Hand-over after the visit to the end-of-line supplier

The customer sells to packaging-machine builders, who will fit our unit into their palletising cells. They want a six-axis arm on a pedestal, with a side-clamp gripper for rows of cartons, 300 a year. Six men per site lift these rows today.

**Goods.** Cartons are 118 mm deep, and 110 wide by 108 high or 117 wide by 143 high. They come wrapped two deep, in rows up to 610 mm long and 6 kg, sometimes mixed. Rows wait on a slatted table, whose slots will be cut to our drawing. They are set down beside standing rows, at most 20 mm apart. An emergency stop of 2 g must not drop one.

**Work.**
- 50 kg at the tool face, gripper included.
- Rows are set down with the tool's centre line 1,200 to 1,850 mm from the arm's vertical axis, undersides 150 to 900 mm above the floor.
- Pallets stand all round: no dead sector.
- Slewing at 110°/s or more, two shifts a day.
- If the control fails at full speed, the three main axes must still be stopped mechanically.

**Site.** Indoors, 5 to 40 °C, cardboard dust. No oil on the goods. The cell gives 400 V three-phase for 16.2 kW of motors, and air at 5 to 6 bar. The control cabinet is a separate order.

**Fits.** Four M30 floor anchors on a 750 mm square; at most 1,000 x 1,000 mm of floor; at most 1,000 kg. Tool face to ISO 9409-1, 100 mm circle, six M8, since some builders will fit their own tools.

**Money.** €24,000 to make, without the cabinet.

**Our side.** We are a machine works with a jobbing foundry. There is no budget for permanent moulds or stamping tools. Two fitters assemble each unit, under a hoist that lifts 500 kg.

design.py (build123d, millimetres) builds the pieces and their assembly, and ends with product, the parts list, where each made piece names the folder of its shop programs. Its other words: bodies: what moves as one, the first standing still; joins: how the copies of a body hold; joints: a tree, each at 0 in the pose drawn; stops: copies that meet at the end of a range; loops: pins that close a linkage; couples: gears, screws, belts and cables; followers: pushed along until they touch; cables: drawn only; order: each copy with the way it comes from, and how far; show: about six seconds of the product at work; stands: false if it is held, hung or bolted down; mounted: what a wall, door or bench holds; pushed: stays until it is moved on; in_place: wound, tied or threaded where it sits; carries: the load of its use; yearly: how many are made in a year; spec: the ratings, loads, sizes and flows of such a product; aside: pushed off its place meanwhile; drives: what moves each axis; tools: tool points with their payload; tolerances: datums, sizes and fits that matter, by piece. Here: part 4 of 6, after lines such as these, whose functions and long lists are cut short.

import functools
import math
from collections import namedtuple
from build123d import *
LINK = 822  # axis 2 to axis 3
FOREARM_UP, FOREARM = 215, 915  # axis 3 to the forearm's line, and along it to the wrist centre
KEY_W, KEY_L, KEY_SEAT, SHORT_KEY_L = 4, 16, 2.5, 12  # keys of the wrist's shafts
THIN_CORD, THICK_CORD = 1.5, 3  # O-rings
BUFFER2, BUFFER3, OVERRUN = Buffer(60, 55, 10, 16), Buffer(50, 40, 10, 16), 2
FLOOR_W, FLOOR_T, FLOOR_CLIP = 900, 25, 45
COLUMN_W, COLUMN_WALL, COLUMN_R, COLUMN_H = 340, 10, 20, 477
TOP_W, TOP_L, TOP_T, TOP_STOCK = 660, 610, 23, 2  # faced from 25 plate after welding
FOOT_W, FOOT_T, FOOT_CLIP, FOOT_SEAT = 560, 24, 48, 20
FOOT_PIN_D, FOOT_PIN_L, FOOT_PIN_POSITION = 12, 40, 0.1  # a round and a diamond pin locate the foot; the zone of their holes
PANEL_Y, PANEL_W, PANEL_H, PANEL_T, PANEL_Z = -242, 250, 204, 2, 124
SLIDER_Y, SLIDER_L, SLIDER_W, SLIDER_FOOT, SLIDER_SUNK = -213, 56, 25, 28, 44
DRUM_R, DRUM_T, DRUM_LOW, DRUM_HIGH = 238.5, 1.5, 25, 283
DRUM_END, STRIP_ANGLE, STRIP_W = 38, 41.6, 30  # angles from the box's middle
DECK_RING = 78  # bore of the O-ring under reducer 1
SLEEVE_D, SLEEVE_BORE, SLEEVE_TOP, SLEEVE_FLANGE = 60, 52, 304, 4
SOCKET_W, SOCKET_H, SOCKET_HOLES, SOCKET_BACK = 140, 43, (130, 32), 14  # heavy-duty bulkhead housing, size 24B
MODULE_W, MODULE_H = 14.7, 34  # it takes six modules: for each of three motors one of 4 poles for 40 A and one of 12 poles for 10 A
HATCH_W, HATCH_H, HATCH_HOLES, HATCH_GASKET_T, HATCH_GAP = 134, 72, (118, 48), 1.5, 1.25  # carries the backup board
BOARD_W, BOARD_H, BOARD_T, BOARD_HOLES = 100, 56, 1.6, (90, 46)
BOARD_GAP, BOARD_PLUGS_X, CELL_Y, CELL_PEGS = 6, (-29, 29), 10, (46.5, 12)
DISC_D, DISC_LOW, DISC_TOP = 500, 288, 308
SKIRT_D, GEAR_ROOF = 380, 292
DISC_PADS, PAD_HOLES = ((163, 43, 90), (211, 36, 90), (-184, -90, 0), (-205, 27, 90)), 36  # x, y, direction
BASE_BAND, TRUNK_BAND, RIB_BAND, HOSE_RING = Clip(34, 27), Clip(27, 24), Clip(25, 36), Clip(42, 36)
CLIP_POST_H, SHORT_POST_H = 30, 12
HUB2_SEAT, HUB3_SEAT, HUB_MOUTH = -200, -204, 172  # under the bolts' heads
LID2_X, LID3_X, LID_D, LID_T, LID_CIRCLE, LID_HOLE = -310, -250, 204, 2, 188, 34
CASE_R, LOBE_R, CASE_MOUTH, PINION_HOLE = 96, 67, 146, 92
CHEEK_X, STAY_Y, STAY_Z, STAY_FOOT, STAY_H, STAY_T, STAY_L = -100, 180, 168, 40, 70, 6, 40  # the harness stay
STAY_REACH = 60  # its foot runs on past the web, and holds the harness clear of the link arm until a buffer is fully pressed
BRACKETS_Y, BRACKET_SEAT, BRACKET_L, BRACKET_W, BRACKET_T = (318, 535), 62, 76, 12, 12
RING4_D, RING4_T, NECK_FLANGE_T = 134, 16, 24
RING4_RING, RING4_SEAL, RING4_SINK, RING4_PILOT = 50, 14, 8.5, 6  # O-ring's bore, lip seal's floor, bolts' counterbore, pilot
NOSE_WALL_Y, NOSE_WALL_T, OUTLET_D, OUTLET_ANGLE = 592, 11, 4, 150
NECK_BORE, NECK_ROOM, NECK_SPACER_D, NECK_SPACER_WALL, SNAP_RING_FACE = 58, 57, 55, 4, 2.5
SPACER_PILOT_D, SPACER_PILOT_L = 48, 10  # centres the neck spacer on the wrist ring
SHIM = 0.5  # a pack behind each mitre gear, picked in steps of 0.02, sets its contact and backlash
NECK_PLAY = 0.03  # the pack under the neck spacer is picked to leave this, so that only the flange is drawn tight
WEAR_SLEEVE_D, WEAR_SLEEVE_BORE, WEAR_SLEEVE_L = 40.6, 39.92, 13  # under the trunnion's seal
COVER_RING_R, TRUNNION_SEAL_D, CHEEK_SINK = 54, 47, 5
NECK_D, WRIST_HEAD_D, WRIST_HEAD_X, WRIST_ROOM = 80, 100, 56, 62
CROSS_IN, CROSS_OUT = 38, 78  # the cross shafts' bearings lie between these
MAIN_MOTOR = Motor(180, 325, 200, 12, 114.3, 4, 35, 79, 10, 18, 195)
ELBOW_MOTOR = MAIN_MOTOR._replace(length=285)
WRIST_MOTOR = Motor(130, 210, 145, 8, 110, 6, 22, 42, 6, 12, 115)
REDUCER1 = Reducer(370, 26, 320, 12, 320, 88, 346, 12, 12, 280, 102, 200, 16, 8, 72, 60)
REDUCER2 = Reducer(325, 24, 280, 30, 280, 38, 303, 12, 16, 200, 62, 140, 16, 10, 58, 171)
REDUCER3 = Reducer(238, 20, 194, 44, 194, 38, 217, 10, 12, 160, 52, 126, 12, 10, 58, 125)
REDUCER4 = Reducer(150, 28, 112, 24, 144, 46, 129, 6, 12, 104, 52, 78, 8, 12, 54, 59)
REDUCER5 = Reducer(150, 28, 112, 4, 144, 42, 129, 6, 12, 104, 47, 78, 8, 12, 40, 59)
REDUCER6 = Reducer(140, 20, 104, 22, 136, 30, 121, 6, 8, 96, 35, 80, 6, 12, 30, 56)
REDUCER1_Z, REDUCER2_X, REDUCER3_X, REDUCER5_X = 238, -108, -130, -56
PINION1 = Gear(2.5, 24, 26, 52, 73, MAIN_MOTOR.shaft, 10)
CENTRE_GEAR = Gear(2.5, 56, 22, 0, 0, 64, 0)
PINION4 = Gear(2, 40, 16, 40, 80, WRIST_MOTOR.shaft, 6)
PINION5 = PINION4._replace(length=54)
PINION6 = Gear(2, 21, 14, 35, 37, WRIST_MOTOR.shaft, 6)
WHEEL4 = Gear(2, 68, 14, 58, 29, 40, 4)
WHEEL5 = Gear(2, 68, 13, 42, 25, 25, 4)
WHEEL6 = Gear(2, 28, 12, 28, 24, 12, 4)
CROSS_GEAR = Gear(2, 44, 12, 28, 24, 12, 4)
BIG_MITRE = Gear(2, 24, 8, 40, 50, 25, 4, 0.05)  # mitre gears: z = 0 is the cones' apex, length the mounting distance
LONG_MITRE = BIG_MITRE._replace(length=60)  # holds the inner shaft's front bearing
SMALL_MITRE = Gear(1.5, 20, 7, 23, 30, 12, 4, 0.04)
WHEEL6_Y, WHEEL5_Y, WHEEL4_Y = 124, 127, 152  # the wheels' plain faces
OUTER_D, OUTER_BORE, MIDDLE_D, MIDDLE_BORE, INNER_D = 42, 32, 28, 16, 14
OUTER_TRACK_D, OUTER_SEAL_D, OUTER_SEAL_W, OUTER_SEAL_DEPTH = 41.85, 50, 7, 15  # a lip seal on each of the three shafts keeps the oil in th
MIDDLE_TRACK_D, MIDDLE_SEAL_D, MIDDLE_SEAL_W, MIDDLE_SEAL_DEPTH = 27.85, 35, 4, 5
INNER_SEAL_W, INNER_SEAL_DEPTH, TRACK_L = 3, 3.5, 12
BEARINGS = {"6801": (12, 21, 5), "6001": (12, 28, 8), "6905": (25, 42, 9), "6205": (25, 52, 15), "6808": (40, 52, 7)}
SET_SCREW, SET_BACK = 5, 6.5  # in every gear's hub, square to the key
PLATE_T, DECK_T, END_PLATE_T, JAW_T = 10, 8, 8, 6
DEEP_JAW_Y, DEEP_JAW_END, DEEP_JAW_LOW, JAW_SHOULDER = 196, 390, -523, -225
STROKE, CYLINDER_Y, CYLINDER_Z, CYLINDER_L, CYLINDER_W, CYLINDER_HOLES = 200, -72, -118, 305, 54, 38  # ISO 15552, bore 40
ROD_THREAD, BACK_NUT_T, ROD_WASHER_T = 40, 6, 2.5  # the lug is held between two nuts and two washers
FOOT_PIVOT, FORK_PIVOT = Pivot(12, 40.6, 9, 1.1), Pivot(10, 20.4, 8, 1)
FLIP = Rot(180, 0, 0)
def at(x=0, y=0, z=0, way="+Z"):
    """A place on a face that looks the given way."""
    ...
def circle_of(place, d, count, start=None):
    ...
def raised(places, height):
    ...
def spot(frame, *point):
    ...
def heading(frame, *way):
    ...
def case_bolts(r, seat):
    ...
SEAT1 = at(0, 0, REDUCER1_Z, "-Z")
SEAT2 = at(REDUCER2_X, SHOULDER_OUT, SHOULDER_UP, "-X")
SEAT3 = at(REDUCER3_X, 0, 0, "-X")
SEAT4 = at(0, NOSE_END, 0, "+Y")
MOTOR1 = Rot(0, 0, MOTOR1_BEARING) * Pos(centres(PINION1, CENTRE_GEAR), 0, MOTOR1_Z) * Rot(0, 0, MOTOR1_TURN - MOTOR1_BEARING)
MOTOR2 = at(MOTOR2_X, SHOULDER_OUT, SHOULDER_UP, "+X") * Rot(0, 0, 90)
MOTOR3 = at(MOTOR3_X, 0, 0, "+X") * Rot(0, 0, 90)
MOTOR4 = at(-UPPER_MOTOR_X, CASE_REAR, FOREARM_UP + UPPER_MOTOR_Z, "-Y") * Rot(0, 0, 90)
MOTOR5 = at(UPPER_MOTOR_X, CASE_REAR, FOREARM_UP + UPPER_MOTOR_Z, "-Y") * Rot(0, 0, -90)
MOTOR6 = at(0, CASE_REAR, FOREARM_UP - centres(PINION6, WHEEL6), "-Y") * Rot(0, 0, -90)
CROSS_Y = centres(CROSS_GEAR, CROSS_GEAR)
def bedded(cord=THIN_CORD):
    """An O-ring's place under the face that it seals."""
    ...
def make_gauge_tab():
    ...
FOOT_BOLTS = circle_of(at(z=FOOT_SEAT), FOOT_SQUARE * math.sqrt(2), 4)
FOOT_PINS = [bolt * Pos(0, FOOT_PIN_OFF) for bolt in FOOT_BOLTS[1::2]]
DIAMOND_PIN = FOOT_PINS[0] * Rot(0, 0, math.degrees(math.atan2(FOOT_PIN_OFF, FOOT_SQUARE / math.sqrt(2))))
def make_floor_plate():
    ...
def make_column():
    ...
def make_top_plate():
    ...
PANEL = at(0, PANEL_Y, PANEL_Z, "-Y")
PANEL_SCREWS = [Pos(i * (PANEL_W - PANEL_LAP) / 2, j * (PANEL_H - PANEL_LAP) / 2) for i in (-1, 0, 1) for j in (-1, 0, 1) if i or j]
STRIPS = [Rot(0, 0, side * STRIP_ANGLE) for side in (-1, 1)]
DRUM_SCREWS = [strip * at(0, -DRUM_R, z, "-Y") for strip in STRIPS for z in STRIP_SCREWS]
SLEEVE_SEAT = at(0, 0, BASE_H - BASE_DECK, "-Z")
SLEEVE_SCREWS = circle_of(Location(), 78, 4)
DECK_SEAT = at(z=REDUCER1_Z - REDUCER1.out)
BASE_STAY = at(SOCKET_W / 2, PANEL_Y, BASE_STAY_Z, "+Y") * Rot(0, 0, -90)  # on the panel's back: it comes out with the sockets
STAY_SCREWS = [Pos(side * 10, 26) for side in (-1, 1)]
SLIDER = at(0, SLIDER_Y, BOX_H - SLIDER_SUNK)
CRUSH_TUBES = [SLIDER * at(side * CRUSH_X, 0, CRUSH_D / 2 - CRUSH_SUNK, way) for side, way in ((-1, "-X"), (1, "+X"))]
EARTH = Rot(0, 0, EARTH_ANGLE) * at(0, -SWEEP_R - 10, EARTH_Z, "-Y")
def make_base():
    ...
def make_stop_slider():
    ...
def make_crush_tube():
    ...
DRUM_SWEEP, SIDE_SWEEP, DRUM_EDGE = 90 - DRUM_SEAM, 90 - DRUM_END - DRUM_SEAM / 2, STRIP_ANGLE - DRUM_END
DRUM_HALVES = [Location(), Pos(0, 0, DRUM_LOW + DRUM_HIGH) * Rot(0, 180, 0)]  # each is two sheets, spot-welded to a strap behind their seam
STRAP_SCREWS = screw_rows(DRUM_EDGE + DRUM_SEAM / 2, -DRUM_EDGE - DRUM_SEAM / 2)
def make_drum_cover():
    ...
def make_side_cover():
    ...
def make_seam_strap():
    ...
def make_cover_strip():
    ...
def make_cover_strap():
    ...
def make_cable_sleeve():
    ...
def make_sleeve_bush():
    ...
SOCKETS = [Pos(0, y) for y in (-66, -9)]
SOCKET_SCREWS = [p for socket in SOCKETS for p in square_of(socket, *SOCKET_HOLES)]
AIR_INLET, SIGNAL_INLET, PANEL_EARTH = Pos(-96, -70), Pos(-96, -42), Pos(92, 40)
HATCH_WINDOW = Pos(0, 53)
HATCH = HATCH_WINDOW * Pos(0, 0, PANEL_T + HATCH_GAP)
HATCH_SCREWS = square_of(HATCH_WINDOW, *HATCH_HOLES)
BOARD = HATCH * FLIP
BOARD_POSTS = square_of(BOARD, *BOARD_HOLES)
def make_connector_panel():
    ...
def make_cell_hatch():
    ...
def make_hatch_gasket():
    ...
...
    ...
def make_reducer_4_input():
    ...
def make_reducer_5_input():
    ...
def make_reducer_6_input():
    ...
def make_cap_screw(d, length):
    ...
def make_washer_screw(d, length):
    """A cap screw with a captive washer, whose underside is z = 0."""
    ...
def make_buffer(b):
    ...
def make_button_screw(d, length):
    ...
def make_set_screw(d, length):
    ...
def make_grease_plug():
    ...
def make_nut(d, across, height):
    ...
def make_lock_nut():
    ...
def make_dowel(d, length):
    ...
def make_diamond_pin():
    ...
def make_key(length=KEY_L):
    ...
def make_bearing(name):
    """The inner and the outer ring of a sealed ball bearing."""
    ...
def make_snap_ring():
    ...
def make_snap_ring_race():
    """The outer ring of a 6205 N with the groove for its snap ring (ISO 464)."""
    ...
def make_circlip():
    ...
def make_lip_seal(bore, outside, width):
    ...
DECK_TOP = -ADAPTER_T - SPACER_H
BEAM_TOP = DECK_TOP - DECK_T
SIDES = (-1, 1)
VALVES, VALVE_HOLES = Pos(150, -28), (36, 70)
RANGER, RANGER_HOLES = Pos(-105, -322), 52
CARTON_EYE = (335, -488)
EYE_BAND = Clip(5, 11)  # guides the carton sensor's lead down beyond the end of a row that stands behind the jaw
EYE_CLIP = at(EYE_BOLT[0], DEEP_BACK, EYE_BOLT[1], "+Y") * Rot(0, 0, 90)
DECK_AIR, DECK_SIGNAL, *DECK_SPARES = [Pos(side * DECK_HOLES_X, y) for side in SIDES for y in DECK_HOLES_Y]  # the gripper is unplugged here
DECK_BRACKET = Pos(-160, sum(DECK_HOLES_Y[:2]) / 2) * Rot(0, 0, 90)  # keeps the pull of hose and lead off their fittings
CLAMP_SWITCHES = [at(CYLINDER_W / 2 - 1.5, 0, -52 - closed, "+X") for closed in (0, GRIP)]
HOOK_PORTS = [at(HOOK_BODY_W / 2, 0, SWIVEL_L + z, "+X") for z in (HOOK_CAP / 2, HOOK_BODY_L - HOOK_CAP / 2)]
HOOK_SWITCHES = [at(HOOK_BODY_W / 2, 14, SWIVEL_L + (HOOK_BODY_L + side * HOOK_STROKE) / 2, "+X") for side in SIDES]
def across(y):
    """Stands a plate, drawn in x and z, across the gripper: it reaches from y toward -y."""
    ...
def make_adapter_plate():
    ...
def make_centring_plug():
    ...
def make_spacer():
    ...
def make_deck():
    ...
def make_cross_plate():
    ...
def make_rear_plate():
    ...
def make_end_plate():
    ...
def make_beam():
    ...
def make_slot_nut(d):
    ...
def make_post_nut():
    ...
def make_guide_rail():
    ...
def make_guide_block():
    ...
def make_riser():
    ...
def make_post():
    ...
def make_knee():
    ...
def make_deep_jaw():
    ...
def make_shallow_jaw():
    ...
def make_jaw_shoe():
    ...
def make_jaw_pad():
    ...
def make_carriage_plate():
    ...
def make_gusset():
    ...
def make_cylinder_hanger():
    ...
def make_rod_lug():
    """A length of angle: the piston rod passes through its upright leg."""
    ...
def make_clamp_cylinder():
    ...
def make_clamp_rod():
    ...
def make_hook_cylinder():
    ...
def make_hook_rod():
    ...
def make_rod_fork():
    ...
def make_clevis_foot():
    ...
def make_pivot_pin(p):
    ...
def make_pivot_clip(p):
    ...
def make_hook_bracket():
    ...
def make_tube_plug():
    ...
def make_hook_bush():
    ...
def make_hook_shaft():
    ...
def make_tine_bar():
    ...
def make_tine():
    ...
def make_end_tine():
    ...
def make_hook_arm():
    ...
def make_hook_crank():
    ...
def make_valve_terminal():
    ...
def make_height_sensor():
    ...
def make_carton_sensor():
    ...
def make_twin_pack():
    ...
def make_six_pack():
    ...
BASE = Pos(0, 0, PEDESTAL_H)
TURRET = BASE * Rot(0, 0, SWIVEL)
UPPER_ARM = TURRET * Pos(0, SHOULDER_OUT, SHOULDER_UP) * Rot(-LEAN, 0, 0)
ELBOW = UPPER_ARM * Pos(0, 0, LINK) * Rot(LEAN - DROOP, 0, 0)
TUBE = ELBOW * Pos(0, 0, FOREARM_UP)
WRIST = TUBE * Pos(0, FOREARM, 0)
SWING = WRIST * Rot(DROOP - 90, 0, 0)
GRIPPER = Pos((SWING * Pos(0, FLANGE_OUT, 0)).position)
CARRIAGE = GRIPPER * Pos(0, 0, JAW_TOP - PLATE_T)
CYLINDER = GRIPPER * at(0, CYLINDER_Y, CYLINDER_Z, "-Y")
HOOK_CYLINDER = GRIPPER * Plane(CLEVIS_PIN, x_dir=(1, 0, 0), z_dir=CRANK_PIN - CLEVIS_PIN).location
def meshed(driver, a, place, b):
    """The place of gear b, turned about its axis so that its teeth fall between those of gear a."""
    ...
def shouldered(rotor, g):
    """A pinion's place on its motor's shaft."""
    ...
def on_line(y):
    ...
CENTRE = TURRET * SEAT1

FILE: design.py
ROTOR1 = meshed(CENTRE, CENTRE_GEAR, TURRET * MOTOR1, PINION1)
OUTER = MIDDLE = on_line(0)
ROTOR4 = meshed(OUTER, WHEEL4, ELBOW * MOTOR4, PINION4)
ROTOR5 = meshed(MIDDLE, WHEEL5, ELBOW * MOTOR5, PINION5)
MIDDLE_MITRE = MIDDLE * Pos(0, 0, FOREARM) * FLIP
INPUT5 = meshed(MIDDLE_MITRE, BIG_MITRE, WRIST * at(way="-X"), BIG_MITRE)
CROSS1 = WRIST * at(way="+X") * Rot(0, 0, 90)
CROSS2 = meshed(CROSS1, CROSS_GEAR, SWING * at(0, CROSS_Y, 0, "+X") * Rot(0, 0, -112), CROSS_GEAR)
INPUT6 = meshed(CROSS2, SMALL_MITRE, SWING * at(0, CROSS_Y, 0, "+Y"), SMALL_MITRE)
INNER_MITRE = meshed(CROSS1, SMALL_MITRE, WRIST * at(way="-Y"), SMALL_MITRE)
INNER = INNER_MITRE * FLIP * Pos(0, 0, -FOREARM)
ROTOR6 = meshed(INNER, WHEEL6, ELBOW * MOTOR6, PINION6)


# ================================================================ harness
# Each cable's place in the bundle; u lies in the plane in which the bundle bends.
LAY = {3: (7.4, -1.5), 4: (2.1, 8.8), 5: (-8.9, -1.5), 6: (-2, -8.8), "air": (-6.7, 7.4), "signal": (-1.6, 1.7), "earth": (4.9, -9.6)}
LOW_LAY = {1: (-10.1, 3.8), 2: (8.3, 6.9), 3: (8.9, -6.1), 4: (-2, 12), 5: (-9.6, -7.7), 6: (-0.7, -12.3), "air": (-1.7, -3.3), "signal": (-0.6, 3.6), "earth": (-15, -3.2)}
LOW_CLIP = BASE * BASE_STAY * BASE_STAY_CLIP  # keeps the twist of axis 1 off the sockets
ARM_CLIPS = [UPPER_ARM * place * Pos(0, 0, post) for place, post in zip(LINK_CLIPS, (CLIP_POST_H, SHORT_POST_H))]
FAN_OUT = ELBOW * Pos(0, STAY_REACH, 0)  # the bundle comes to the elbow's stay, and parts behind it
WRIST_CLIP = SWING * DRIVE_FACE * HOSE_GUIDE * Pos(0, 0, CLIP_POST_H)
EARTH_LUGS = [BASE * EARTH * Rot(0, 0, 180), BASE * EARTH * Pos(0, 0, 1)]
PANEL_LUG = BASE * PANEL * PANEL_EARTH * Rot(0, 0, -90) * FLIP
TURRET_LUGS = [TURRET * TURRET_EARTH * Pos(0, 0, k) * Rot(0, 0, angle) for k, angle in enumerate((45, 100))]
LINK_LUGS = [UPPER_ARM * LINK_EARTH * Pos(0, 0, k) * Rot(0, 0, angle) for k, angle in enumerate((135, 205))]
CLIP = TURRET * Pos(DISC_PADS[3][0], DISC_PADS[3][1] + PAD_HOLES / 2, DISC_TOP + 5)
TERMINAL = GRIPPER * VALVES * at(0, 0, BEAM_TOP, "-Z")
CARD = BASE * PANEL * BOARD * Pos(0, 0, BOARD_GAP)
# A station of the bundle: body, its frame, the bundle's middle, its direction, and that of u.
SERVICE_LOOP = [  # round the column's wall: it lets the panel come out by 200
    *[("base", LOW_CLIP * eye_of(BASE_BAND), (end, 0, 0), (-1, 0, 0), (0, 0, -1)) for end in (8, -8)],
    ("base", BASE, (96, -4, 34), (1, 2, 0), (2, -1, 0)),
    ("base", BASE, (95, 60, 30), (-3, 5, 0), (5, 3, 0)),
    ("base", BASE, (30, 84, 36), (-5, -2, 1), (-2, 5, 0)),
    ("base", BASE, (-4, 34, 54), (0, -2, 1), (-1, 0, 0)),
    ("base", BASE, (0, 0, 116), (0, 0, 1), (-1, 0, 0)),
    ("base", BASE, (0, 0, 204), (0, 0, 1), (0, 1, 0)),
    ("turret", TURRET, (0, 0, SLEEVE_TOP - 14), (0, 0, 1), (1, 0, 0)),
]
TRUNK = [
    ("turret", TURRET, (-72, 6, 364), (-1, 0, 0), (0, 0, 1)),
    *[("turret", CLIP * eye_of(TRUNK_BAND), (end, 0, 0), (-1, 0, 0), (0, 0, 1)) for end in (8, -8)],
    ("turret", TURRET, (-365, 170, 350), (-1, 2, 0), (0, 0, 1)),
    ("turret", TURRET, (-395, 280, 430), (0, 1, 3), (1, 0, 0)),
    ("link arm", UPPER_ARM, (LID2_X - 6, 0, -12), (1, 0, 0), (0, 0, -1)),
    *[("link arm", ARM_CLIPS[0] * eye_of(TRUNK_BAND), (end, 0, 0), (1, 0, 0), (0, 0, -1)) for end in (-4, 8)],
    ("link arm", UPPER_ARM, (-223, -15, LINK - 96), (0, 0, 1), (1, 0, 0)),
    *[("link arm", ARM_CLIPS[1] * eye_of(TRUNK_BAND), (end, 0, 0), (1, 0, 0), (0, 0, -1)) for end in (-7, 7)],
    ("link arm", UPPER_ARM, (LID3_X - 30, -6, LINK + 14), (-1, 0, 0), (0, 0, 1)),
    ("arm", ELBOW, (-365, 130, 75), (0, 2, 1), (0, -1, 2)),
    ("arm", FAN_OUT, (-280, 195, 140), (1, 0, 0), (0, -1, 0)),
    *[("arm", ELBOW * STAY * STAY_CLIP * eye_of(TRUNK_BAND), (end, 0, 0), (-1, 0, 0), (0, -1, 0)) for end in (8, -8)],
]


def route(body, frame, *stations):
    return [[body, spot(frame, *point), heading(frame, *way)] for point, way in stations]


def laid(lay, stations):
    places = [(body, frame * Plane(point, x_dir=u, z_dir=way).location) for body, frame, point, way, u in stations]
    return [route(body, place, ((*lay, 0), (0, 0, 1)))[0] for body, place in places]


def bundled(name, first, last):
    return laid(LAY.get(name), TRUNK[first:last])


def crimped(body, lug, way):
    """A lead's end in its lug: it leaves with way 1 and arrives with -1."""
    return route(body, lug, ((26.5, 0, 2.9), (way, 0, 0)))


def trunk(name, start, stations=len(TRUNK)):
    """From the back of its socket through the base's clip, the service loop and the sleeve, and on in the bundle."""
    first = route("base", BASE * PANEL * start, ((0, 0, PANEL_T - SOCKET_BACK), (0, 0, -1)))
    return first + laid(LOW_LAY[name], SERVICE_LOOP) + bundled(name, 0, stations)


def spare_turn(side, y, z, r=20):
    """A lead makes one loose turn beside the hatch, and leaves it downward."""
    ways = [(0, 1), (1, 0), (0, -1), (-1, 0), (0, 1), (1, 0)]
    return route("base", BASE, *[((side * (90 + r * a), y - k, z + r * b), (side * b, 0, -a)) for k, (a, b) in enumerate(ways)])


def socket_end(socket, side, y=0):
    """A lead's end at one end of a socket's frame."""
    return route("base", BASE * PANEL * socket, ((side * (SOCKET_W / 2 - 15), y, PANEL_T - SOCKET_BACK + 3), (-side, 0, 0)))


def rib_clipped(y):
    return route("turret", TURRET * RIB_CLIP * eye_of(RIB_BAND), *[((end, 0, -y), (-1, 0, 0)) for end in (8, -8)])


def plug(body, motor, m, way):
    """The end of a cable that comes to a motor's plug along way."""
    return route(body, motor, (tuple(Vector(0, m.frame / 2 + 17, m.plug) - Vector(way) * 21), way))


def cable(d, *stretches, finish="black rubber"):
    return {"d": d, "finish": finish, "through": sum(stretches, [])}


def dress(x, d, fitting):
    """Round the elbow, along the forearm under its two brackets, through the wrist's ring, and under the deck's bracket to its fitting."""
    z = (d - PINCH) / 2
    clamped = route("arm", TUBE, ((-97 - x, 260, -44), (1, 0, 2)), ((-64, 245 + x, 53), (1, 0, 1)), *[((x, y + off, BRACKET_SEAT + z), (0, 1, 0)) for y in BRACKETS_Y for off in (-8, 8)])
    looped = route("arm", TUBE, ((-96, 616 + 1.5 * x, 35), (-2, 3, -3))) + route("swing", WRIST_CLIP * eye_of(HOSE_RING), *[((end, -x, 0), (1, 0, 0)) for end in (-8, 8)])
    decked = route("hand", GRIPPER * DECK_BRACKET * Pos(x, 0, DECK_TOP + z), ((-60, 70 + x, 60), (1, 0, -1)), *[((0, end, 0), (0, -1, 0)) for end in (8, -8)])
    return clamped + looped + decked + route("hand", GRIPPER * fitting * Pos(0, 0, DECK_TOP), ((-28, 0, 42), (1, 0, 0)), ((0, 0, 14), (0, 0, -1)), ((0, 0, 6), (0, 0, -1)))


MODULES = {k: socket * Pos(2 * n * MODULE_W, 0) for socket, motors in zip(SOCKETS, ((1, 2, 3), (4, 5, 6))) for k, n in zip(motors, (-1, 0, 1))}
UNDER_DECK = ((0, 0, DECK_TOP - 14), (0, 0, -1))
CABLES = [
    cable(13, trunk(1, MODULES[1], 0), route("turret", TURRET, ((-54, 22, 368), (-1, 2, 1))), rib_clipped(-6.5), route("turret", TURRET, ((125, 70, 425), (2, -1, 1))),
          plug("turret", TURRET * MOTOR1, MAIN_MOTOR, (0, 0, 1))),
    cable(13, trunk(2, MODULES[2], 0), route("turret", TURRET, ((-56, 24, 398), (-2, 6, 3))), rib_clipped(6.5), route("turret", TURRET, ((83, 142, 455), (-1, 5, 6))),
          plug("turret", TURRET * MOTOR2, MAIN_MOTOR, (0, 0, 1))),
    cable(13, trunk(3, MODULES[3]), route("arm", FAN_OUT, ((-75, 180, 88), (2, -1, -2))), route("arm", ELBOW, ((20, 145, -40), (1, -2, -3)), ((60, 50, -100), (1, -2, 0)), ((150, -60, -100), (1, -1, 0))), plug("arm", ELBOW * MOTOR3, ELBOW_MOTOR, (1, 0, 0))),
    cable(10, trunk(4, MODULES[4]), route("arm", FAN_OUT, ((-116, 204, 190), (0, 0, 1))), route("arm", ELBOW, ((-145, 135, 262), (-1, -5, 2)), ((-152, 50, 290), (0, -3, 1))), plug("arm", ELBOW * MOTOR4, WRIST_MOTOR, (0, 0, 1))),
    cable(10, trunk(5, MODULES[5]), route("arm", FAN_OUT, ((-119, 194, 188), (0, 0, 1)), ((-124, 156, 224), (0, -1, 0))), route("arm", ELBOW, ((-130, 20, 224), (0, -1, 0)), ((-75, -40, 232), (1, 0, 0)), ((105, -40, 232), (1, 0, 0))), plug("arm", ELBOW * MOTOR5, WRIST_MOTOR, (-1, 0, 0))),
    cable(10, trunk(6, MODULES[6]), route("arm", FAN_OUT, ((-110, 187, 186), (0, 0, 1)), ((-111, 146, 224), (0, -1, 0))), route("arm", ELBOW, ((-118, 20, 224), (0, -1, 0)), ((-75, -26, 232), (1, 0, 0)), ((42, -26, 232), (1, 0, 0))), plug("arm", ELBOW * MOTOR6, WRIST_MOTOR, (1, 0, 0))),
    # From the last bracket to the deck, hose and lead are coiled ones that stretch to 2 m; they are drawn as plain loops
    cable(HOSE_D, trunk("air", AIR_INLET), dress(HOSE_X, HOSE_D, DECK_AIR)),
    cable(LEAD_D, trunk("signal", SIGNAL_INLET), dress(LEAD_X, LEAD_D, DECK_SIGNAL)),
    cable(HOSE_D, route("hand", GRIPPER * DECK_AIR, UNDER_DECK), route("hand", GRIPPER, ((-6, 184, -81), (3, -1, 0)), ((125, 115, -76), (1, -2, 0))), route("hand", TERMINAL, ((0, -53, 11), (0, 1, 0)))),
    cable(LEAD_D, route("hand", GRIPPER * DECK_SIGNAL, UNDER_DECK), route("hand", GRIPPER, ((-10, 268, -74), (1, 0, 0)), ((165, 150, -60), (0, -1, 0))), route("hand", TERMINAL, ((14, -41, 7), (0, 1, 0)))),
    cable(6, route("hand", TERMINAL, ((-36, 21, 11), (-1, 0, 0))), route("hand", GRIPPER, ((80, -56, -85), (0, 0, -1))), route("hand", CYLINDER, ((47, 0, -16.5), (-1, 0, 0)))),
    cable(6, route("hand", TERMINAL, ((-36, 7, 11), (-1, 0, 0))), route("hand", GRIPPER, ((72, 15, -85), (0, 3, -1)), ((80, 175, -118), (0, 1, 0))), route("hand", CYLINDER, ((47, 0, 16.5 - CYLINDER_L), (-1, 0, 0)))),
    cable(6, route("hand", TERMINAL, ((-36, -7, 11), (-1, 0, 0))), route("hand", GRIPPER, ((0, -21, -64), (-5, 0, -1))), route("hook cylinder", HOOK_CYLINDER * HOOK_PORTS[0], ((0, 0, 18), (0, 0, -1)))),
    cable(6, route("hand", TERMINAL, ((-36, -21, 11), (-1, 0, 0))), route("hand", GRIPPER, ((10, 20, -58), (-1, 1, 0)), ((-44, 120, -140), (0, 1, -1))), route("hook cylinder", HOOK_CYLINDER * HOOK_PORTS[1], ((0, 0, 18), (0, 0, -1)))),
    cable(4, route("hand", TERMINAL, ((0, 41, 11), (0, 1, 0))), route("hand", GRIPPER, ((120, -200, -70), (-2, -1, 0))), route("jaw", CARRIAGE * RANGER, ((35, 0, 90), (-1, 0, 0)), ((0, 0, PLATE_T + 46), (0, 0, -1)))),
    cable(4, route("hand", TERMINAL, ((14, -41, 17), (0, -1, 0))),
          route("hand", GRIPPER, ((170, 180, -112), (0, 2, -1)), ((175, 215, -200), (0, 0, -1)), ((250, 220, -325), (1, 0, 0))),
          route("hand", GRIPPER * EYE_CLIP * eye_of(EYE_BAND), *[((end, 0, 0), (1, 0, 0)) for end in (-8, 8)]),
          route("hand", GRIPPER, ((CARTON_EYE[0], DEEP_JAW_Y + 56, CARTON_EYE[1] + 22), (0, 0, -1)), ((CARTON_EYE[0], DEEP_JAW_Y + 34, CARTON_EYE[1]), (0, -1, 0)))),
    *[cable(3, route("hand", TERMINAL, ((-8, y, 22), (0, 0, 1))), route("hand", CYLINDER * switch, ((0, 0, 5), (0, 0, -1)))) for y, switch in zip((30, -30), CLAMP_SWITCHES)],
    *[cable(3, route("hand", TERMINAL, ((x, -30, 22), (0, 0, 1))), route("hand", GRIPPER, ((70, 20 + 4 * x, -160), (-1, 0, 0)), ((-20, 20 + 8 * x, -160), (-1, 0, 0))),
            route("hook cylinder", HOOK_CYLINDER * switch, ((0, 0, 5), (0, 0, -1)))) for x, switch in zip((0, 8), HOOK_SWITCHES)],
    *[cable(3, route("base", CARD, ((x, BOARD_H / 2 - 2, 4), (0, 1, 0))), route("base", BASE, ((x + side * 14, -230, 139), (side, 0, 0)), ((side * 60, -216, 170), (0, 0, 1))),
            spare_turn(side, -208, 188), socket_end(socket, side, 8)) for x, side, socket in zip(BOARD_PLUGS_X, SIDES, SOCKETS)],
    *[cable(4, crimped("base", lug, 1), spare_turn(side, -200, 158), socket_end(socket, side), finish="green plastic") for lug, side, socket in zip(EARTH_LUGS, SIDES, SOCKETS)],
    cable(4, trunk("earth", SOCKETS[0] * Pos(50, 0), 1), route("turret", TURRET, ((-115, 8, 372), (-4, -1, 0)), ((-136, -32, 352), (0, -1, -1))), crimped("turret", TURRET_LUGS[0], -1), finish="green plastic"),
    cable(4, crimped("turret", TURRET_LUGS[1], 1), route("turret", TURRET, ((-172, -8, 335), (0, 3, 1))), bundled("earth", 1, 6),
          route("link arm", UPPER_ARM, ((-228, 12, -37), (1, 0, 0))), crimped("link arm", LINK_LUGS[0], -1), finish="green plastic"),
    cable(4, crimped("link arm", LINK_LUGS[1], 1), bundled("earth", 6, len(TRUNK)), route("arm", FAN_OUT, ((-132, 190, 180), (0, 0, 1))), crimped("arm", ELBOW * ELBOW_EARTH, -1), finish="green plastic"),
    cable(4, crimped("base", PANEL_LUG, 1), socket_end(SOCKETS[1], 1, -8), finish="green plastic"),
]


if __name__ == "__main__":
    floor_plate = make_floor_plate()
    column = make_column()
    top_plate = make_top_plate()
    base = make_base()
    turret = make_turret()
    link_arm = make_link_arm()
    drum_cover = make_drum_cover()
    side_cover = make_side_cover()
    seam_strap = make_seam_strap()
    cover_strip = make_cover_strip()
    cover_strap = make_cover_strap()
    jaw_shoe = make_jaw_shoe()
    connector_panel = make_connector_panel()
    panel_gasket = make_panel_gasket()
    cell_hatch = make_cell_hatch()
    hatch_gasket = make_hatch_gasket()
    base_stay = make_base_stay()
    stop_slider = make_stop_slider()
    crush_tube = make_crush_tube()
    shoulder_buffer = make_buffer(BUFFER2)
    elbow_buffer = make_buffer(BUFFER3)
    sleeve_bush = make_sleeve_bush()
    link_lid = make_link_lid()
    cable_sleeve = make_cable_sleeve()
    backup_board = make_backup_board()
    elbow_housing = make_elbow_housing()
    swing_housing = make_swing_housing()
    drive_cheek = make_drive_cheek()
    forearm = make_forearm()
    wrist_body = make_wrist_body()
    gear_cover = make_gear_cover()
    wrist_ring = make_wrist_ring()
    wrist_cap = make_wrist_cap()
    hose_bracket = make_hose_bracket()
    neck_spacer = make_neck_spacer()
    tool_flange = make_tool_flange()
    gauge_tab = make_gauge_tab()
    pinion_1 = make_pinion_1()
    pinion_4 = make_pinion_4()
    pinion_5 = make_pinion_5()
    pinion_6 = make_pinion_6()
    gear_4 = make_gear_4()
    gear_5 = make_gear_5()
    gear_6 = make_gear_6()
    cross_gear = make_cross_gear()
    outer_shaft = make_outer_shaft()
    middle_shaft = make_middle_shaft()
    inner_shaft = make_inner_shaft()
    steady_bush = make_steady_bush()
    cross_shaft = make_cross_shaft()
    adapter_plate = make_adapter_plate()
    deck = make_deck()
    cross_plate = make_cross_plate()
    deep_jaw = make_deep_jaw()
    hook_bracket = make_hook_bracket()
    spacer = make_spacer()
    rear_plate = make_rear_plate()
    end_plate = make_end_plate()
    riser = make_riser()
    post = make_post()
    shallow_jaw = make_shallow_jaw()
    carriage_plate = make_carriage_plate()
    gusset = make_gusset()
    cylinder_hanger = make_cylinder_hanger()
    rod_lug = make_rod_lug()
    knee = make_knee()
    beam = make_beam()
    harness_stay = make_harness_stay()
    centring_plug = make_centring_plug()
    jaw_pad = make_jaw_pad()
    deck_nut = make_slot_nut(6)
    rail_nut = make_slot_nut(5)
    post_nut = make_post_nut()
    hook_arm = make_hook_arm()
    hook_crank = make_hook_crank()
    hook_shaft = make_hook_shaft()
    tine_bar = make_tine_bar()
    tine = make_tine()
    end_tine = make_end_tine()
    main_motor_case = motor_case(MAIN_MOTOR)
    main_motor_stator = motor_stator(MAIN_MOTOR)
    main_motor_brake = motor_brake(MAIN_MOTOR)
    main_motor_encoder = motor_encoder(MAIN_MOTOR)
    main_motor_rotor = motor_rotor(MAIN_MOTOR)
    elbow_motor_case = motor_case(ELBOW_MOTOR)
    elbow_motor_stator = motor_stator(ELBOW_MOTOR)
    elbow_motor_brake = motor_brake(ELBOW_MOTOR)
    elbow_motor_encoder = motor_encoder(ELBOW_MOTOR)
    elbow_motor_rotor = motor_rotor(ELBOW_MOTOR)
    wrist_motor_case = motor_case(WRIST_MOTOR)
    wrist_motor_stator = motor_stator(WRIST_MOTOR)
    wrist_motor_brake = motor_brake(WRIST_MOTOR)
    wrist_motor_encoder = motor_encoder(WRIST_MOTOR)
    wrist_motor_rotor = motor_rotor(WRIST_MOTOR)
    reducer_1_case = reducer_case(REDUCER1)
    reducer_1_output = reducer_output(REDUCER1, 64)
    reducer_1_centre_gear = make_reducer_1_centre_gear()
    reducer_2_case = reducer_case(REDUCER2)
    reducer_2_output = reducer_output(REDUCER2)
    reducer_2_input = make_reducer_2_input()
    reducer_3_case = reducer_case(REDUCER3)
    reducer_3_output = reducer_output(REDUCER3)
    reducer_3_input = make_reducer_3_input()
    reducer_4_case = reducer_case(REDUCER4)
    reducer_4_output = reducer_output(REDUCER4, 32)
    reducer_4_input = make_reducer_4_input()
    reducer_5_case = reducer_case(REDUCER5)
    reducer_5_output = reducer_output(REDUCER5)
    reducer_5_input = make_reducer_5_input()
    reducer_6_case = reducer_case(REDUCER6)
    reducer_6_output = reducer_output(REDUCER6)
    reducer_6_input = make_reducer_6_input()
    large_mitre_gear = make_large_mitre_gear()
    long_mitre_gear = make_long_mitre_gear()
    small_mitre_gear = make_small_mitre_gear()
    set_screw = make_set_screw(SET_SCREW, SET_SCREW)
    nut_m12 = make_lock_nut()
    clinch_nut = make_clinch_nut()
    key = make_key()
    short_key = make_key(SHORT_KEY_L)
    circlip = make_circlip()
    sleeve_seal = make_lip_seal(SLEEVE_D - 0.4, 80, 8)
    wrist_seal = make_lip_seal(MIDDLE_TRACK_D - 0.4, 40, 7)
    middle_seal = make_lip_seal(MIDDLE_TRACK_D - 0.4, MIDDLE_SEAL_D, MIDDLE_SEAL_W)
    inner_seal = make_lip_seal(INNER_D - 0.3, BEARINGS["6801"][1], INNER_SEAL_W)
    grease_plug = make_grease_plug()
    trunnion_seal = make_lip_seal(WEAR_SLEEVE_D - 0.6, TRUNNION_SEAL_D, 4)
    wear_sleeve = ring(WEAR_SLEEVE_D, WEAR_SLEEVE_BORE, 0, WEAR_SLEEVE_L)
    outer_seal = make_lip_seal(OUTER_TRACK_D - 0.4, OUTER_SEAL_D, OUTER_SEAL_W)
    spacer_ring = ring(16, 12.1, 0, CROSS_SPACER_L)
    short_spacer_ring = ring(INNER_D, 12.05, 0, INNER_BEARING_Y - WHEEL6_Y)
    small_shim = ring(16, 12.1, 0, SHIM)
    large_shim = ring(32, 25.1, 0, SHIM)
    neck_shim = ring(NECK_SPACER_D, SPACER_PILOT_D + 0.1, 0, SHIM - NECK_PLAY)
    cover_ring = make_cover_ring()
    earth_lug = make_earth_lug()
    clip_post = ring(12, 6.4, 0, CLIP_POST_H)
    short_post = ring(12, 6.4, 0, SHORT_POST_H)
    foot_pin = make_pivot_pin(FOOT_PIVOT)
    foot_pin_clip = make_pivot_clip(FOOT_PIVOT)
    fork_pin = make_pivot_pin(FORK_PIVOT)
    fork_pin_clip = make_pivot_clip(FORK_PIVOT)
    main_motor_ring = make_o_ring(MAIN_MOTOR.spigot)
    wrist_motor_ring = make_o_ring(WRIST_MOTOR.spigot)
    forearm_ring = make_o_ring(CASE_MOUTH)
    neck_ring = make_o_ring(NECK_BORE)
    sleeve_ring = make_o_ring(SLEEVE_D)
    output_ring_1 = make_o_ring(DECK_RING, THICK_CORD)
    output_ring_4 = make_o_ring(RING4_RING, THICK_CORD)
    grommet = make_grommet()
    motor_socket = make_motor_socket()
    air_inlet = make_air_inlet()
    signal_socket = make_signal_socket()
    panel_nut = make_nut(16, 20, 4)
    rod_nut = make_lock_nut()
    standoff = ring(4.2, 3, 0, PANEL_T + BOARD_GAP)
    harness_clip = make_clip(TRUNK_BAND)
    base_clip = make_clip(BASE_BAND)
    rib_clip = make_clip(RIB_BAND)
    hose_ring = make_clip(HOSE_RING)
    lead_clip = make_clip(EYE_BAND)
    guide_rail = make_guide_rail()
    guide_block = make_guide_block()
    clamp_cylinder = make_clamp_cylinder()
    clamp_rod = make_clamp_rod()
    hook_cylinder = make_hook_cylinder()
    hook_rod = make_hook_rod()
    rod_fork = make_rod_fork()
    clevis_foot = make_clevis_foot()
    valve_terminal = make_valve_terminal()
    height_sensor = make_height_sensor()
    carton_sensor = make_carton_sensor()
    twin_pack = make_twin_pack()
    six_pack = make_six_pack()
    dowel_12x40 = make_dowel(FOOT_PIN_D, FOOT_PIN_L)
    diamond_pin = make_diamond_pin()
    spigot_ring_320 = make_spigot_ring(REDUCER1)
    screw_m12x45 = make_cap_screw(12, 45)
    screw_m16x45 = make_cap_screw(16, 45)
    screw_m5x12 = make_cap_screw(5, 12)
    screw_m6x40 = make_cap_screw(6, 40)
    button_screw_m5x12 = make_button_screw(5, 12)
    button_screw_m5x8 = make_button_screw(5, 8)
    screw_m20x40 = make_cap_screw(20, 40)
    earth_screw = make_cap_screw(6, 10)
    screw_m4x8 = make_cap_screw(4, 8)
    nut_m6 = make_nut(6, 10, 5.2)
    screw_m3x6 = make_cap_screw(3, 6)
    screw_m6x10 = make_cap_screw(6, 10)
    screw_m12x35 = make_cap_screw(12, 35)
    spigot_ring_280 = make_spigot_ring(REDUCER2)
    screw_m16x55 = make_cap_screw(16, 55)
    spigot_ring_194 = make_spigot_ring(REDUCER3)
    screw_m10x40 = make_cap_screw(10, 40)
    screw_m12x40 = make_cap_screw(12, 40)
    screw_m6x16 = make_cap_screw(6, 16)
    screw_m6x8 = make_cap_screw(6, 8)
    bearing_6808_inner_ring = make_bearing("6808")[0]
    bearing_6808_outer_ring = make_bearing("6808")[1]
    spigot_ring_112 = make_spigot_ring(REDUCER5)
    screw_m6x50 = make_cap_screw(6, 50)
    screw_m8x20 = make_cap_screw(8, 20)
    bearing_6905_inner_ring = make_bearing("6905")[0]
    bearing_6905_outer_ring = make_bearing("6905")[1]
    bearing_6205_inner_ring = make_bearing("6205")[0]
    bearing_6205_outer_ring = make_snap_ring_race()
    snap_ring = make_snap_ring()
    bearing_6801_inner_ring = make_bearing("6801")[0]
    bearing_6801_outer_ring = make_bearing("6801")[1]
    screw_m10x35 = make_washer_screw(10, 35)
    neck_screw = make_washer_screw(6, 35)
    cheek_screw = make_washer_screw(8, 25)
    screw_m8x25 = make_cap_screw(8, 25)
    bearing_6001_inner_ring = make_bearing("6001")[0]
    bearing_6001_outer_ring = make_bearing("6001")[1]
    screw_m6x55 = make_cap_screw(6, 55)
    spigot_ring_104 = make_spigot_ring(REDUCER6)
    screw_m6x35 = make_cap_screw(6, 35)
    dowel_8x24 = make_dowel(8, 24)
    screw_m8x30 = make_washer_screw(8, 30)
    button_screw_m8x16 = make_button_screw(8, 16)
    screw_m4x30 = make_cap_screw(4, 30)
    screw_m6x20 = make_cap_screw(6, 20)
    screw_m5x20 = make_cap_screw(5, 20)
    dowel_8x20 = make_dowel(8, 20)
    button_screw_m6x18 = make_button_screw(6, 18)

    screw_m6x12 = make_cap_screw(6, 12)
    screw_m5x30 = make_cap_screw(5, 30)
    screw_m5x18 = make_cap_screw(5, 18)
    screw_m6x25 = make_cap_screw(6, 25)
    button_screw_m6x20 = make_button_screw(6, 20)
    button_screw_m6x16 = make_button_screw(6, 16)
    button_screw_m6x10 = make_button_screw(6, 10)
    screw_m5x45 = make_cap_screw(5, 45)
    screw_m6x70 = make_cap_screw(6, 70)
    hook_bush = make_hook_bush()
    tube_plug = make_tube_plug()
    button_screw_m5x16 = make_button_screw(5, 16)
    button_screw_m8x20 = make_button_screw(8, 20)
    back_nut = make_nut(12, 18, BACK_NUT_T)
    rod_washer = ring(24, 13, 0, ROD_WASHER_T)
    screw_m12x60 = make_cap_screw(12, 60)

    assembly = Compound(children=[
        Location() * floor_plate,  # Floor plate
        Pos(0, 0, FLOOR_T) * column,  # Column
        Pos(0, 0, FLOOR_T + COLUMN_H) * top_plate,  # Top plate
        BASE * FOOT_PINS[1] * Pos(0, 0, -FOOT_SEAT - TOP_T) * dowel_12x40,  # Dowel 12x40
        BASE * DIAMOND_PIN * Pos(0, 0, -FOOT_SEAT - TOP_T) * diamond_pin,  # Diamond pin
        TURRET * turret,  # Turret
        TURRET * at(0, 0, GEAR_ROOF + 10, "-Z") * sleeve_seal,  # Sleeve seal
        TURRET * SEAT1 * reducer_1_case,  # Reducer 1 case
        BASE * SEAT1 * reducer_1_output,  # Reducer 1 output
        CENTRE * reducer_1_centre_gear,  # Reducer 1 centre gear
        TURRET * SEAT1 * o_ring_place(REDUCER1) * spigot_ring_320,  # Spigot ring 320
        *[TURRET * p * screw_m12x45 for p in raised(case_bolts(REDUCER1, SEAT1), head_seat(REDUCER1))],  # Screw M12x45
        BASE * base,  # Base
        BASE * DECK_SEAT * bedded(THICK_CORD) * output_ring_1,  # Output ring 1
        *[BASE * p * screw_m16x45 for p in circle_of(SLEEVE_SEAT, REDUCER1.out_circle, REDUCER1.out_bolts)],  # Screw M16x45
        BASE * SLEEVE_SEAT * bedded() * sleeve_ring,  # Sleeve ring
        BASE * SLEEVE_SEAT * FLIP * cable_sleeve,  # Cable sleeve
        *[BASE * SLEEVE_SEAT * p * screw_m5x12 for p in raised(SLEEVE_SCREWS, SLEEVE_FLANGE)],  # Screw M5x12
        *[BASE * p * sleeve_bush for p in (SLEEVE_SEAT * Pos(0, 0, SLEEVE_FLANGE), at(z=SLEEVE_TOP))],  # Sleeve bush
        BASE * SLIDER * across(SLIDER_W / 2) * stop_slider,  # Stop slider
        *[BASE * p * crush_tube for p in CRUSH_TUBES],  # Crush tube
        BASE * BASE_STAY * base_stay,  # Base stay
        *[BASE * BASE_STAY * p * FLIP * screw_m6x16 for p in raised(STAY_SCREWS, -PANEL_T)],  # Screw M6x16
        LOW_CLIP * base_clip,  # Base clip
        LOW_CLIP * Pos(0, 0, 1.6) * screw_m6x8,  # Screw M6x8
        *[BASE * half * Rot(0, 0, 45) * drum_cover for half in DRUM_HALVES],  # Drum cover
        *[BASE * half * Rot(0, 0, 90) * seam_strap for half in DRUM_HALVES],  # Seam strap
        *[BASE * half * Rot(0, 0, 180 - DRUM_END - SIDE_SWEEP / 2) * side_cover for half in DRUM_HALVES],  # Side cover
        BASE * STRIPS[0] * Rot(0, 0, 180) * cover_strip,  # Cover strip
        *[BASE * p * button_screw_m5x12 for p in raised(DRUM_SCREWS[:4], 2 * DRUM_T)],  # Button screw M5x12
        BASE * cover_strap,  # Cover strap
        *[BASE * p * button_screw_m5x8 for p in raised(STRAP_SCREWS[:4], DRUM_T)],  # Button screw M5x8
        BASE * STRIPS[1] * Rot(0, 0, 180) * cover_strip,  # Cover strip
        *[BASE * p * button_screw_m5x12 for p in raised(DRUM_SCREWS[4:], 2 * DRUM_T)],  # Button screw M5x12
        *[BASE * p * button_screw_m5x8 for p in raised(STRAP_SCREWS[4:], DRUM_T)],  # Button screw M5x8
        *[BASE * p * screw_m20x40 for p in FOOT_BOLTS],  # Screw M20x40
        EARTH_LUGS[0] * earth_lug,  # Earth lug
        EARTH_LUGS[1] * earth_lug,  # Earth lug
        BASE * EARTH * Pos(0, 0, 2) * earth_screw,  # Earth screw
        BASE * PANEL * connector_panel,  # Connector panel
        *[BASE * PANEL * p * standoff for p in raised(BOARD_POSTS, -PANEL_T)],  # Standoff
        *[BASE * PANEL * p * FLIP * clinch_nut for p in SOCKET_SCREWS + HATCH_SCREWS],  # Clinch nut
        *[BASE * PANEL * p * motor_socket for p in raised(SOCKETS, PANEL_T)],  # Motor socket
        BASE * PANEL * AIR_INLET * Pos(0, 0, PANEL_T) * air_inlet,  # Air inlet
        BASE * PANEL * SIGNAL_INLET * Pos(0, 0, PANEL_T) * signal_socket,  # Signal socket
        *[BASE * PANEL * p * screw_m4x8 for p in raised(SOCKET_SCREWS, PANEL_T + 4)],  # Screw M4x8
        *[BASE * PANEL * p * FLIP * panel_nut for p in (AIR_INLET, SIGNAL_INLET)],  # Panel nut
        BASE * PANEL * PANEL_EARTH * Pos(0, 0, PANEL_T) * earth_screw,  # Earth screw
        PANEL_LUG * earth_lug,  # Earth lug
        PANEL_LUG * Pos(0, 0, 1) * nut_m6,  # Nut M6
        *[BASE * BASE_STAY * p * nut_m6 for p in raised(STAY_SCREWS, STAY_T)],  # Nut M6
        BASE * PANEL * HATCH_WINDOW * Pos(0, 0, PANEL_T) * hatch_gasket,  # Hatch gasket
        BASE * PANEL * HATCH * cell_hatch,  # Cell hatch
        *[BASE * PANEL * p * screw_m4x8 for p in raised(HATCH_SCREWS, 2 * PANEL_T + HATCH_GAP)],  # Screw M4x8
        CARD * backup_board,  # Backup board
        *[BASE * PANEL * p * screw_m3x6 for p in raised(BOARD_POSTS, BOARD_GAP + BOARD_T)],  # Screw M3x6
        BASE * PANEL * FLIP * panel_gasket,  # Panel gasket
        *[BASE * PANEL * p * button_screw_m5x16 for p in raised(PANEL_SCREWS, PANEL_T)],  # Button screw M5x16
        *[TURRET * p * grease_plug for p in DISC_PLUGS],  # Grease plug
        *[TURRET * p * grease_plug for p in RING_PLUGS],  # Grease plug
        CLIP * harness_clip,  # Harness clip
        CLIP * Pos(0, 0, 1.6) * screw_m6x10,  # Screw M6x10
        TURRET * RIB_CLIP * rib_clip,  # Rib clip
        TURRET * RIB_CLIP * Pos(0, 0, 1.6) * screw_m6x10,  # Screw M6x10
        *[TURRET * p * shoulder_buffer for p in TURRET_BUFFERS],  # Shoulder buffer
        TURRET_LUGS[0] * earth_lug,  # Earth lug
        TURRET_LUGS[1] * earth_lug,  # Earth lug
        TURRET * TURRET_EARTH * Pos(0, 0, 2) * earth_screw,  # Earth screw
        TURRET * MOTOR1 * bedded() * main_motor_ring,  # Main motor ring
        TURRET * MOTOR1 * main_motor_case,  # Main motor case
        TURRET * MOTOR1 * main_motor_stator,  # Main motor stator
        TURRET * MOTOR1 * main_motor_brake,  # Main motor brake
        TURRET * MOTOR1 * main_motor_encoder,  # Main motor encoder
        ROTOR1 * main_motor_rotor,  # Main motor rotor
        shouldered(ROTOR1, PINION1) * pinion_1,  # Pinion 1
        shouldered(ROTOR1, PINION1) * set_screw_of(PINION1) * set_screw,  # Set screw
        *[TURRET * MOTOR1 * p * screw_m12x35 for p in circle_of(at(z=MAIN_MOTOR.flange), MAIN_MOTOR.circle, 4)],  # Screw M12x35
        TURRET * SEAT2 * reducer_2_case,  # Reducer 2 case
        UPPER_ARM * at(REDUCER2_X, 0, 0, "-X") * reducer_2_output,  # Reducer 2 output
        TURRET * SEAT2 * reducer_2_input,  # Reducer 2 input
        TURRET * SEAT2 * o_ring_place(REDUCER2) * spigot_ring_280,  # Spigot ring 280
        *[TURRET * p * screw_m12x45 for p in raised(case_bolts(REDUCER2, SEAT2), head_seat(REDUCER2))],  # Screw M12x45
        TURRET * MOTOR2 * bedded() * main_motor_ring,  # Main motor ring
        TURRET * MOTOR2 * main_motor_case,  # Main motor case
        TURRET * MOTOR2 * main_motor_stator,  # Main motor stator
        TURRET * MOTOR2 * main_motor_brake,  # Main motor brake
        TURRET * MOTOR2 * main_motor_encoder,  # Main motor encoder
        TURRET * MOTOR2 * Rot(0, 0, -90) * main_motor_rotor,  # Main motor rotor
        *[TURRET * MOTOR2 * p * screw_m12x35 for p in circle_of(at(z=MAIN_MOTOR.flange), MAIN_MOTOR.circle, 4)],  # Screw M12x35
        UPPER_ARM * link_arm,  # Link arm
        *[UPPER_ARM * p * screw_m16x55 for p in circle_of(at(HUB2_SEAT, 0, 0, "-X"), REDUCER2.out_circle, REDUCER2.out_bolts)],  # Screw M16x55
        LINK_LUGS[0] * earth_lug,  # Earth lug
        LINK_LUGS[1] * earth_lug,  # Earth lug
        UPPER_ARM * LINK_EARTH * Pos(0, 0, 2) * earth_screw,  # Earth screw
        ELBOW * elbow_housing,  # Elbow housing
        *[ELBOW * p * elbow_buffer for p in ELBOW_BUFFERS],  # Elbow buffer
        ELBOW * SEAT3 * reducer_3_case,  # Reducer 3 case
        UPPER_ARM * at(REDUCER3_X, 0, LINK, "-X") * reducer_3_output,  # Reducer 3 output
        ELBOW * SEAT3 * reducer_3_input,  # Reducer 3 input
        ELBOW * SEAT3 * o_ring_place(REDUCER3) * spigot_ring_194,  # Spigot ring 194
        *[ELBOW * p * screw_m10x40 for p in raised(case_bolts(REDUCER3, SEAT3), head_seat(REDUCER3))],  # Screw M10x40
        *[UPPER_ARM * p * screw_m12x40 for p in circle_of(at(HUB3_SEAT, 0, LINK, "-X"), REDUCER3.out_circle, REDUCER3.out_bolts)],  # Screw M12x40
        ELBOW * MOTOR3 * bedded() * main_motor_ring,  # Main motor ring
        ELBOW * MOTOR3 * elbow_motor_case,  # Elbow motor case
        ELBOW * MOTOR3 * elbow_motor_stator,  # Elbow motor stator
        ELBOW * MOTOR3 * elbow_motor_brake,  # Elbow motor brake
        ELBOW * MOTOR3 * elbow_motor_encoder,  # Elbow motor encoder
        ELBOW * MOTOR3 * Rot(0, 0, -90) * elbow_motor_rotor,  # Elbow motor rotor
        *[ELBOW * MOTOR3 * p * screw_m12x35 for p in circle_of(at(z=ELBOW_MOTOR.flange), ELBOW_MOTOR.circle, 4)],  # Screw M12x35
        ELBOW * ELBOW_EARTH * earth_lug,  # Earth lug
        ELBOW * ELBOW_EARTH * Pos(0, 0, 1) * earth_screw,  # Earth screw
        ELBOW * STAY * harness_stay,  # Harness stay
        *[ELBOW * STAY * p * screw_m6x16 for p in raised(STAY_SCREWS, STAY_T)],  # Screw M6x16
        ELBOW * STAY * STAY_CLIP * harness_clip,  # Harness clip
        ELBOW * STAY * STAY_CLIP * Pos(0, 0, 1.6) * screw_m6x8,  # Screw M6x8
        *[UPPER_ARM * p * link_lid for p in LIDS],  # Link lid
        *[UPPER_ARM * lid * p * button_screw_m5x12 for lid in LIDS for p in circle_of(at(z=LID_T), LID_CIRCLE, 4)],  # Button screw M5x12
        *[UPPER_ARM * p * grommet for p in LIDS],  # Grommet
        ELBOW * TUBE_SEAT * bedded() * forearm_ring,  # Forearm ring
        TUBE * forearm,  # Forearm
        on_line(TUBE_REAR + OUTER_SEAL_DEPTH) * FLIP * outer_seal,  # Outer seal
        on_line(NOSE_WALL_Y - OUTER_SEAL_W) * outer_seal,  # Outer seal
        on_line(TUBE_REAR) * bearing_6808_inner_ring,  # Bearing 6808 inner ring
        on_line(TUBE_REAR) * bearing_6808_outer_ring,  # Bearing 6808 outer ring
        OUTER * outer_shaft,  # Outer shaft
        OUTER * at(WHEEL4.bore / 2, 0, OUTER_KEYS[1], "+X") * key,  # Key
        TUBE * SEAT4 * reducer_4_case,  # Reducer 4 case
        TUBE * SEAT4 * reducer_4_output,  # Reducer 4 output
        TUBE * SEAT4 * reducer_4_input,  # Reducer 4 input
        TUBE * SEAT4 * o_ring_place(REDUCER4) * spigot_ring_112,  # Spigot ring 112
        *[TUBE * p * screw_m6x55 for p in raised(case_bolts(REDUCER4, SEAT4), head_seat(REDUCER4))],  # Screw M6x55
        OUTER * at(WHEEL4.bore / 2, 0, OUTER_KEYS[0], "+X") * short_key,  # Short key
        OUTER * Pos(0, 0, WHEEL4_Y) * gear_4,  # Gear 4
        OUTER * Pos(0, 0, WHEEL4_Y) * set_screw_of(WHEEL4) * set_screw,  # Set screw
        on_line(FOREARM + RING4_Y) * wrist_ring,  # Wrist ring
        on_line(FOREARM + RING4_Y) * FLIP * bedded(THICK_CORD) * output_ring_4,  # Output ring 4
        *[on_line(FOREARM + RING4_Y) * p * screw_m8x20 for p in circle_of(at(z=RING4_T - RING4_SINK), REDUCER4.out_circle, REDUCER4.out_bolts)],  # Screw M8x20
        on_line(WRIST_SEAL_Y) * wrist_seal,  # Wrist seal
        on_line(OUTER_START + MIDDLE_SEAL_DEPTH) * FLIP * middle_seal,  # Middle seal
        on_line(MIDDLE_START + INNER_SEAL_W) * FLIP * inner_seal,  # Inner seal
        MIDDLE * middle_shaft,  # Middle shaft
        on_line(WHEEL4_Y) * bearing_6905_inner_ring,  # Bearing 6905 inner ring
        on_line(WHEEL4_Y) * bearing_6905_outer_ring,  # Bearing 6905 outer ring
        MIDDLE * at(WHEEL5.bore / 2, 0, MIDDLE_KEYS[0], "+X") * key,  # Key
        MIDDLE * Pos(0, 0, WHEEL5_Y) * gear_5,  # Gear 5
        MIDDLE * Pos(0, 0, WHEEL5_Y) * set_screw_of(WHEEL5) * set_screw,  # Set screw
        on_line(FOREARM + NECK_Y + RING4_PILOT) * neck_shim,  # Neck shim
        on_line(MIDDLE_FRONT - NECK_SPACER_L) * neck_spacer,  # Neck spacer
        on_line(MIDDLE_FRONT) * bearing_6205_inner_ring,  # Bearing 6205 inner ring
        on_line(MIDDLE_FRONT) * bearing_6205_outer_ring,  # Bearing 6205 outer ring
        on_line(MIDDLE_FRONT) * snap_ring,  # Snap ring
        MIDDLE * at(WHEEL5.bore / 2, 0, MIDDLE_KEYS[1], "+X") * key,  # Key
        MIDDLE_MITRE * long_mitre_gear,  # Long mitre gear
        MIDDLE_MITRE * set_screw_of(LONG_MITRE) * set_screw,  # Set screw
        INNER * inner_shaft,  # Inner shaft
        on_line(STEADY_Y) * steady_bush,  # Steady bush
        INNER * at(WHEEL6.bore / 2, 0, INNER_KEYS[1], "+X") * key,  # Key
        INNER_MITRE * small_mitre_gear,  # Small mitre gear
        INNER_MITRE * set_screw_of(SMALL_MITRE) * set_screw,  # Set screw
        on_line(INNER_BEARING_Y) * bearing_6801_inner_ring,  # Bearing 6801 inner ring
        on_line(INNER_BEARING_Y) * bearing_6801_outer_ring,  # Bearing 6801 outer ring
        on_line(WHEEL6_Y) * short_spacer_ring,  # Short spacer ring
        INNER * at(WHEEL6.bore / 2, 0, INNER_KEYS[0], "+X") * key,  # Key
        INNER * Pos(0, 0, WHEEL6_Y) * FLIP * gear_6,  # Gear 6
        INNER * Pos(0, 0, WHEEL6_Y) * FLIP * set_screw_of(WHEEL6) * set_screw,  # Set screw
        *[TUBE * p * screw_m10x35 for p in TUBE_BOLTS],  # Screw M10x35
        ELBOW * MOTOR4 * bedded() * wrist_motor_ring,  # Wrist motor ring
        ELBOW * MOTOR4 * wrist_motor_case,  # Wrist motor case
        ELBOW * MOTOR4 * wrist_motor_stator,  # Wrist motor stator
        ELBOW * MOTOR4 * wrist_motor_brake,  # Wrist motor brake
        ELBOW * MOTOR4 * wrist_motor_encoder,  # Wrist motor encoder
        ROTOR4 * wrist_motor_rotor,  # Wrist motor rotor
        shouldered(ROTOR4, PINION4) * pinion_4,  # Pinion 4
        shouldered(ROTOR4, PINION4) * set_screw_of(PINION4) * set_screw,  # Set screw
        *[ELBOW * MOTOR4 * p * screw_m8x25 for p in circle_of(at(z=WRIST_MOTOR.flange), WRIST_MOTOR.circle, 4)],  # Screw M8x25
        ELBOW * MOTOR5 * bedded() * wrist_motor_ring,  # Wrist motor ring
        ELBOW * MOTOR5 * wrist_motor_case,  # Wrist motor case
        ELBOW * MOTOR5 * wrist_motor_stator,  # Wrist motor stator
        ELBOW * MOTOR5 * wrist_motor_brake,  # Wrist motor brake
        ELBOW * MOTOR5 * wrist_motor_encoder,  # Wrist motor encoder
        ROTOR5 * wrist_motor_rotor,  # Wrist motor rotor
        shouldered(ROTOR5, PINION5) * pinion_5,  # Pinion 5
        shouldered(ROTOR5, PINION5) * set_screw_of(PINION5) * set_screw,  # Set screw
        *[ELBOW * MOTOR5 * p * screw_m8x25 for p in circle_of(at(z=WRIST_MOTOR.flange), WRIST_MOTOR.circle, 4)],  # Screw M8x25
        ELBOW * MOTOR6 * bedded() * wrist_motor_ring,  # Wrist motor ring
        ELBOW * MOTOR6 * wrist_motor_case,  # Wrist motor case
        ELBOW * MOTOR6 * wrist_motor_stator,  # Wrist motor stator
        ELBOW * MOTOR6 * wrist_motor_brake,  # Wrist motor brake
        ELBOW * MOTOR6 * wrist_motor_encoder,  # Wrist motor encoder
        ROTOR6 * wrist_motor_rotor,  # Wrist motor rotor
        shouldered(ROTOR6, PINION6) * pinion_6,  # Pinion 6
        shouldered(ROTOR6, PINION6) * set_screw_of(PINION6) * set_screw,  # Set screw
        *[ELBOW * MOTOR6 * p * screw_m8x25 for p in circle_of(at(z=WRIST_MOTOR.flange), WRIST_MOTOR.circle, 4)],  # Screw M8x25
        ELBOW * CASE_PLUGS[0] * grease_plug,  # Grease plug
        TUBE * NOSE_PLUGS[0] * grease_plug,  # Grease plug
        ELBOW * ELBOW_PLUGS[0] * grease_plug,  # Grease plug
        ELBOW * CASE_PLUGS[1] * grease_plug,  # Grease plug
        TUBE * NOSE_PLUGS[1] * grease_plug,  # Grease plug
        ELBOW * ELBOW_PLUGS[1] * grease_plug,  # Grease plug
        WRIST * wrist_body,  # Wrist body
        WRIST * at(WRIST_HEAD_X, 0, 0, "+X") * wear_sleeve,  # Wear sleeve
        WRIST * NECK_FACE * bedded() * neck_ring,  # Neck ring
        WRIST * HEAD_PLUGS[0] * grease_plug,  # Grease plug
        WRIST * HEAD_PLUGS[1] * grease_plug,  # Grease plug
        CROSS1 * cross_shaft,  # Cross shaft
        CROSS1 * Pos(0, 0, CROSS_IN) * bearing_6001_inner_ring,  # Bearing 6001 inner ring
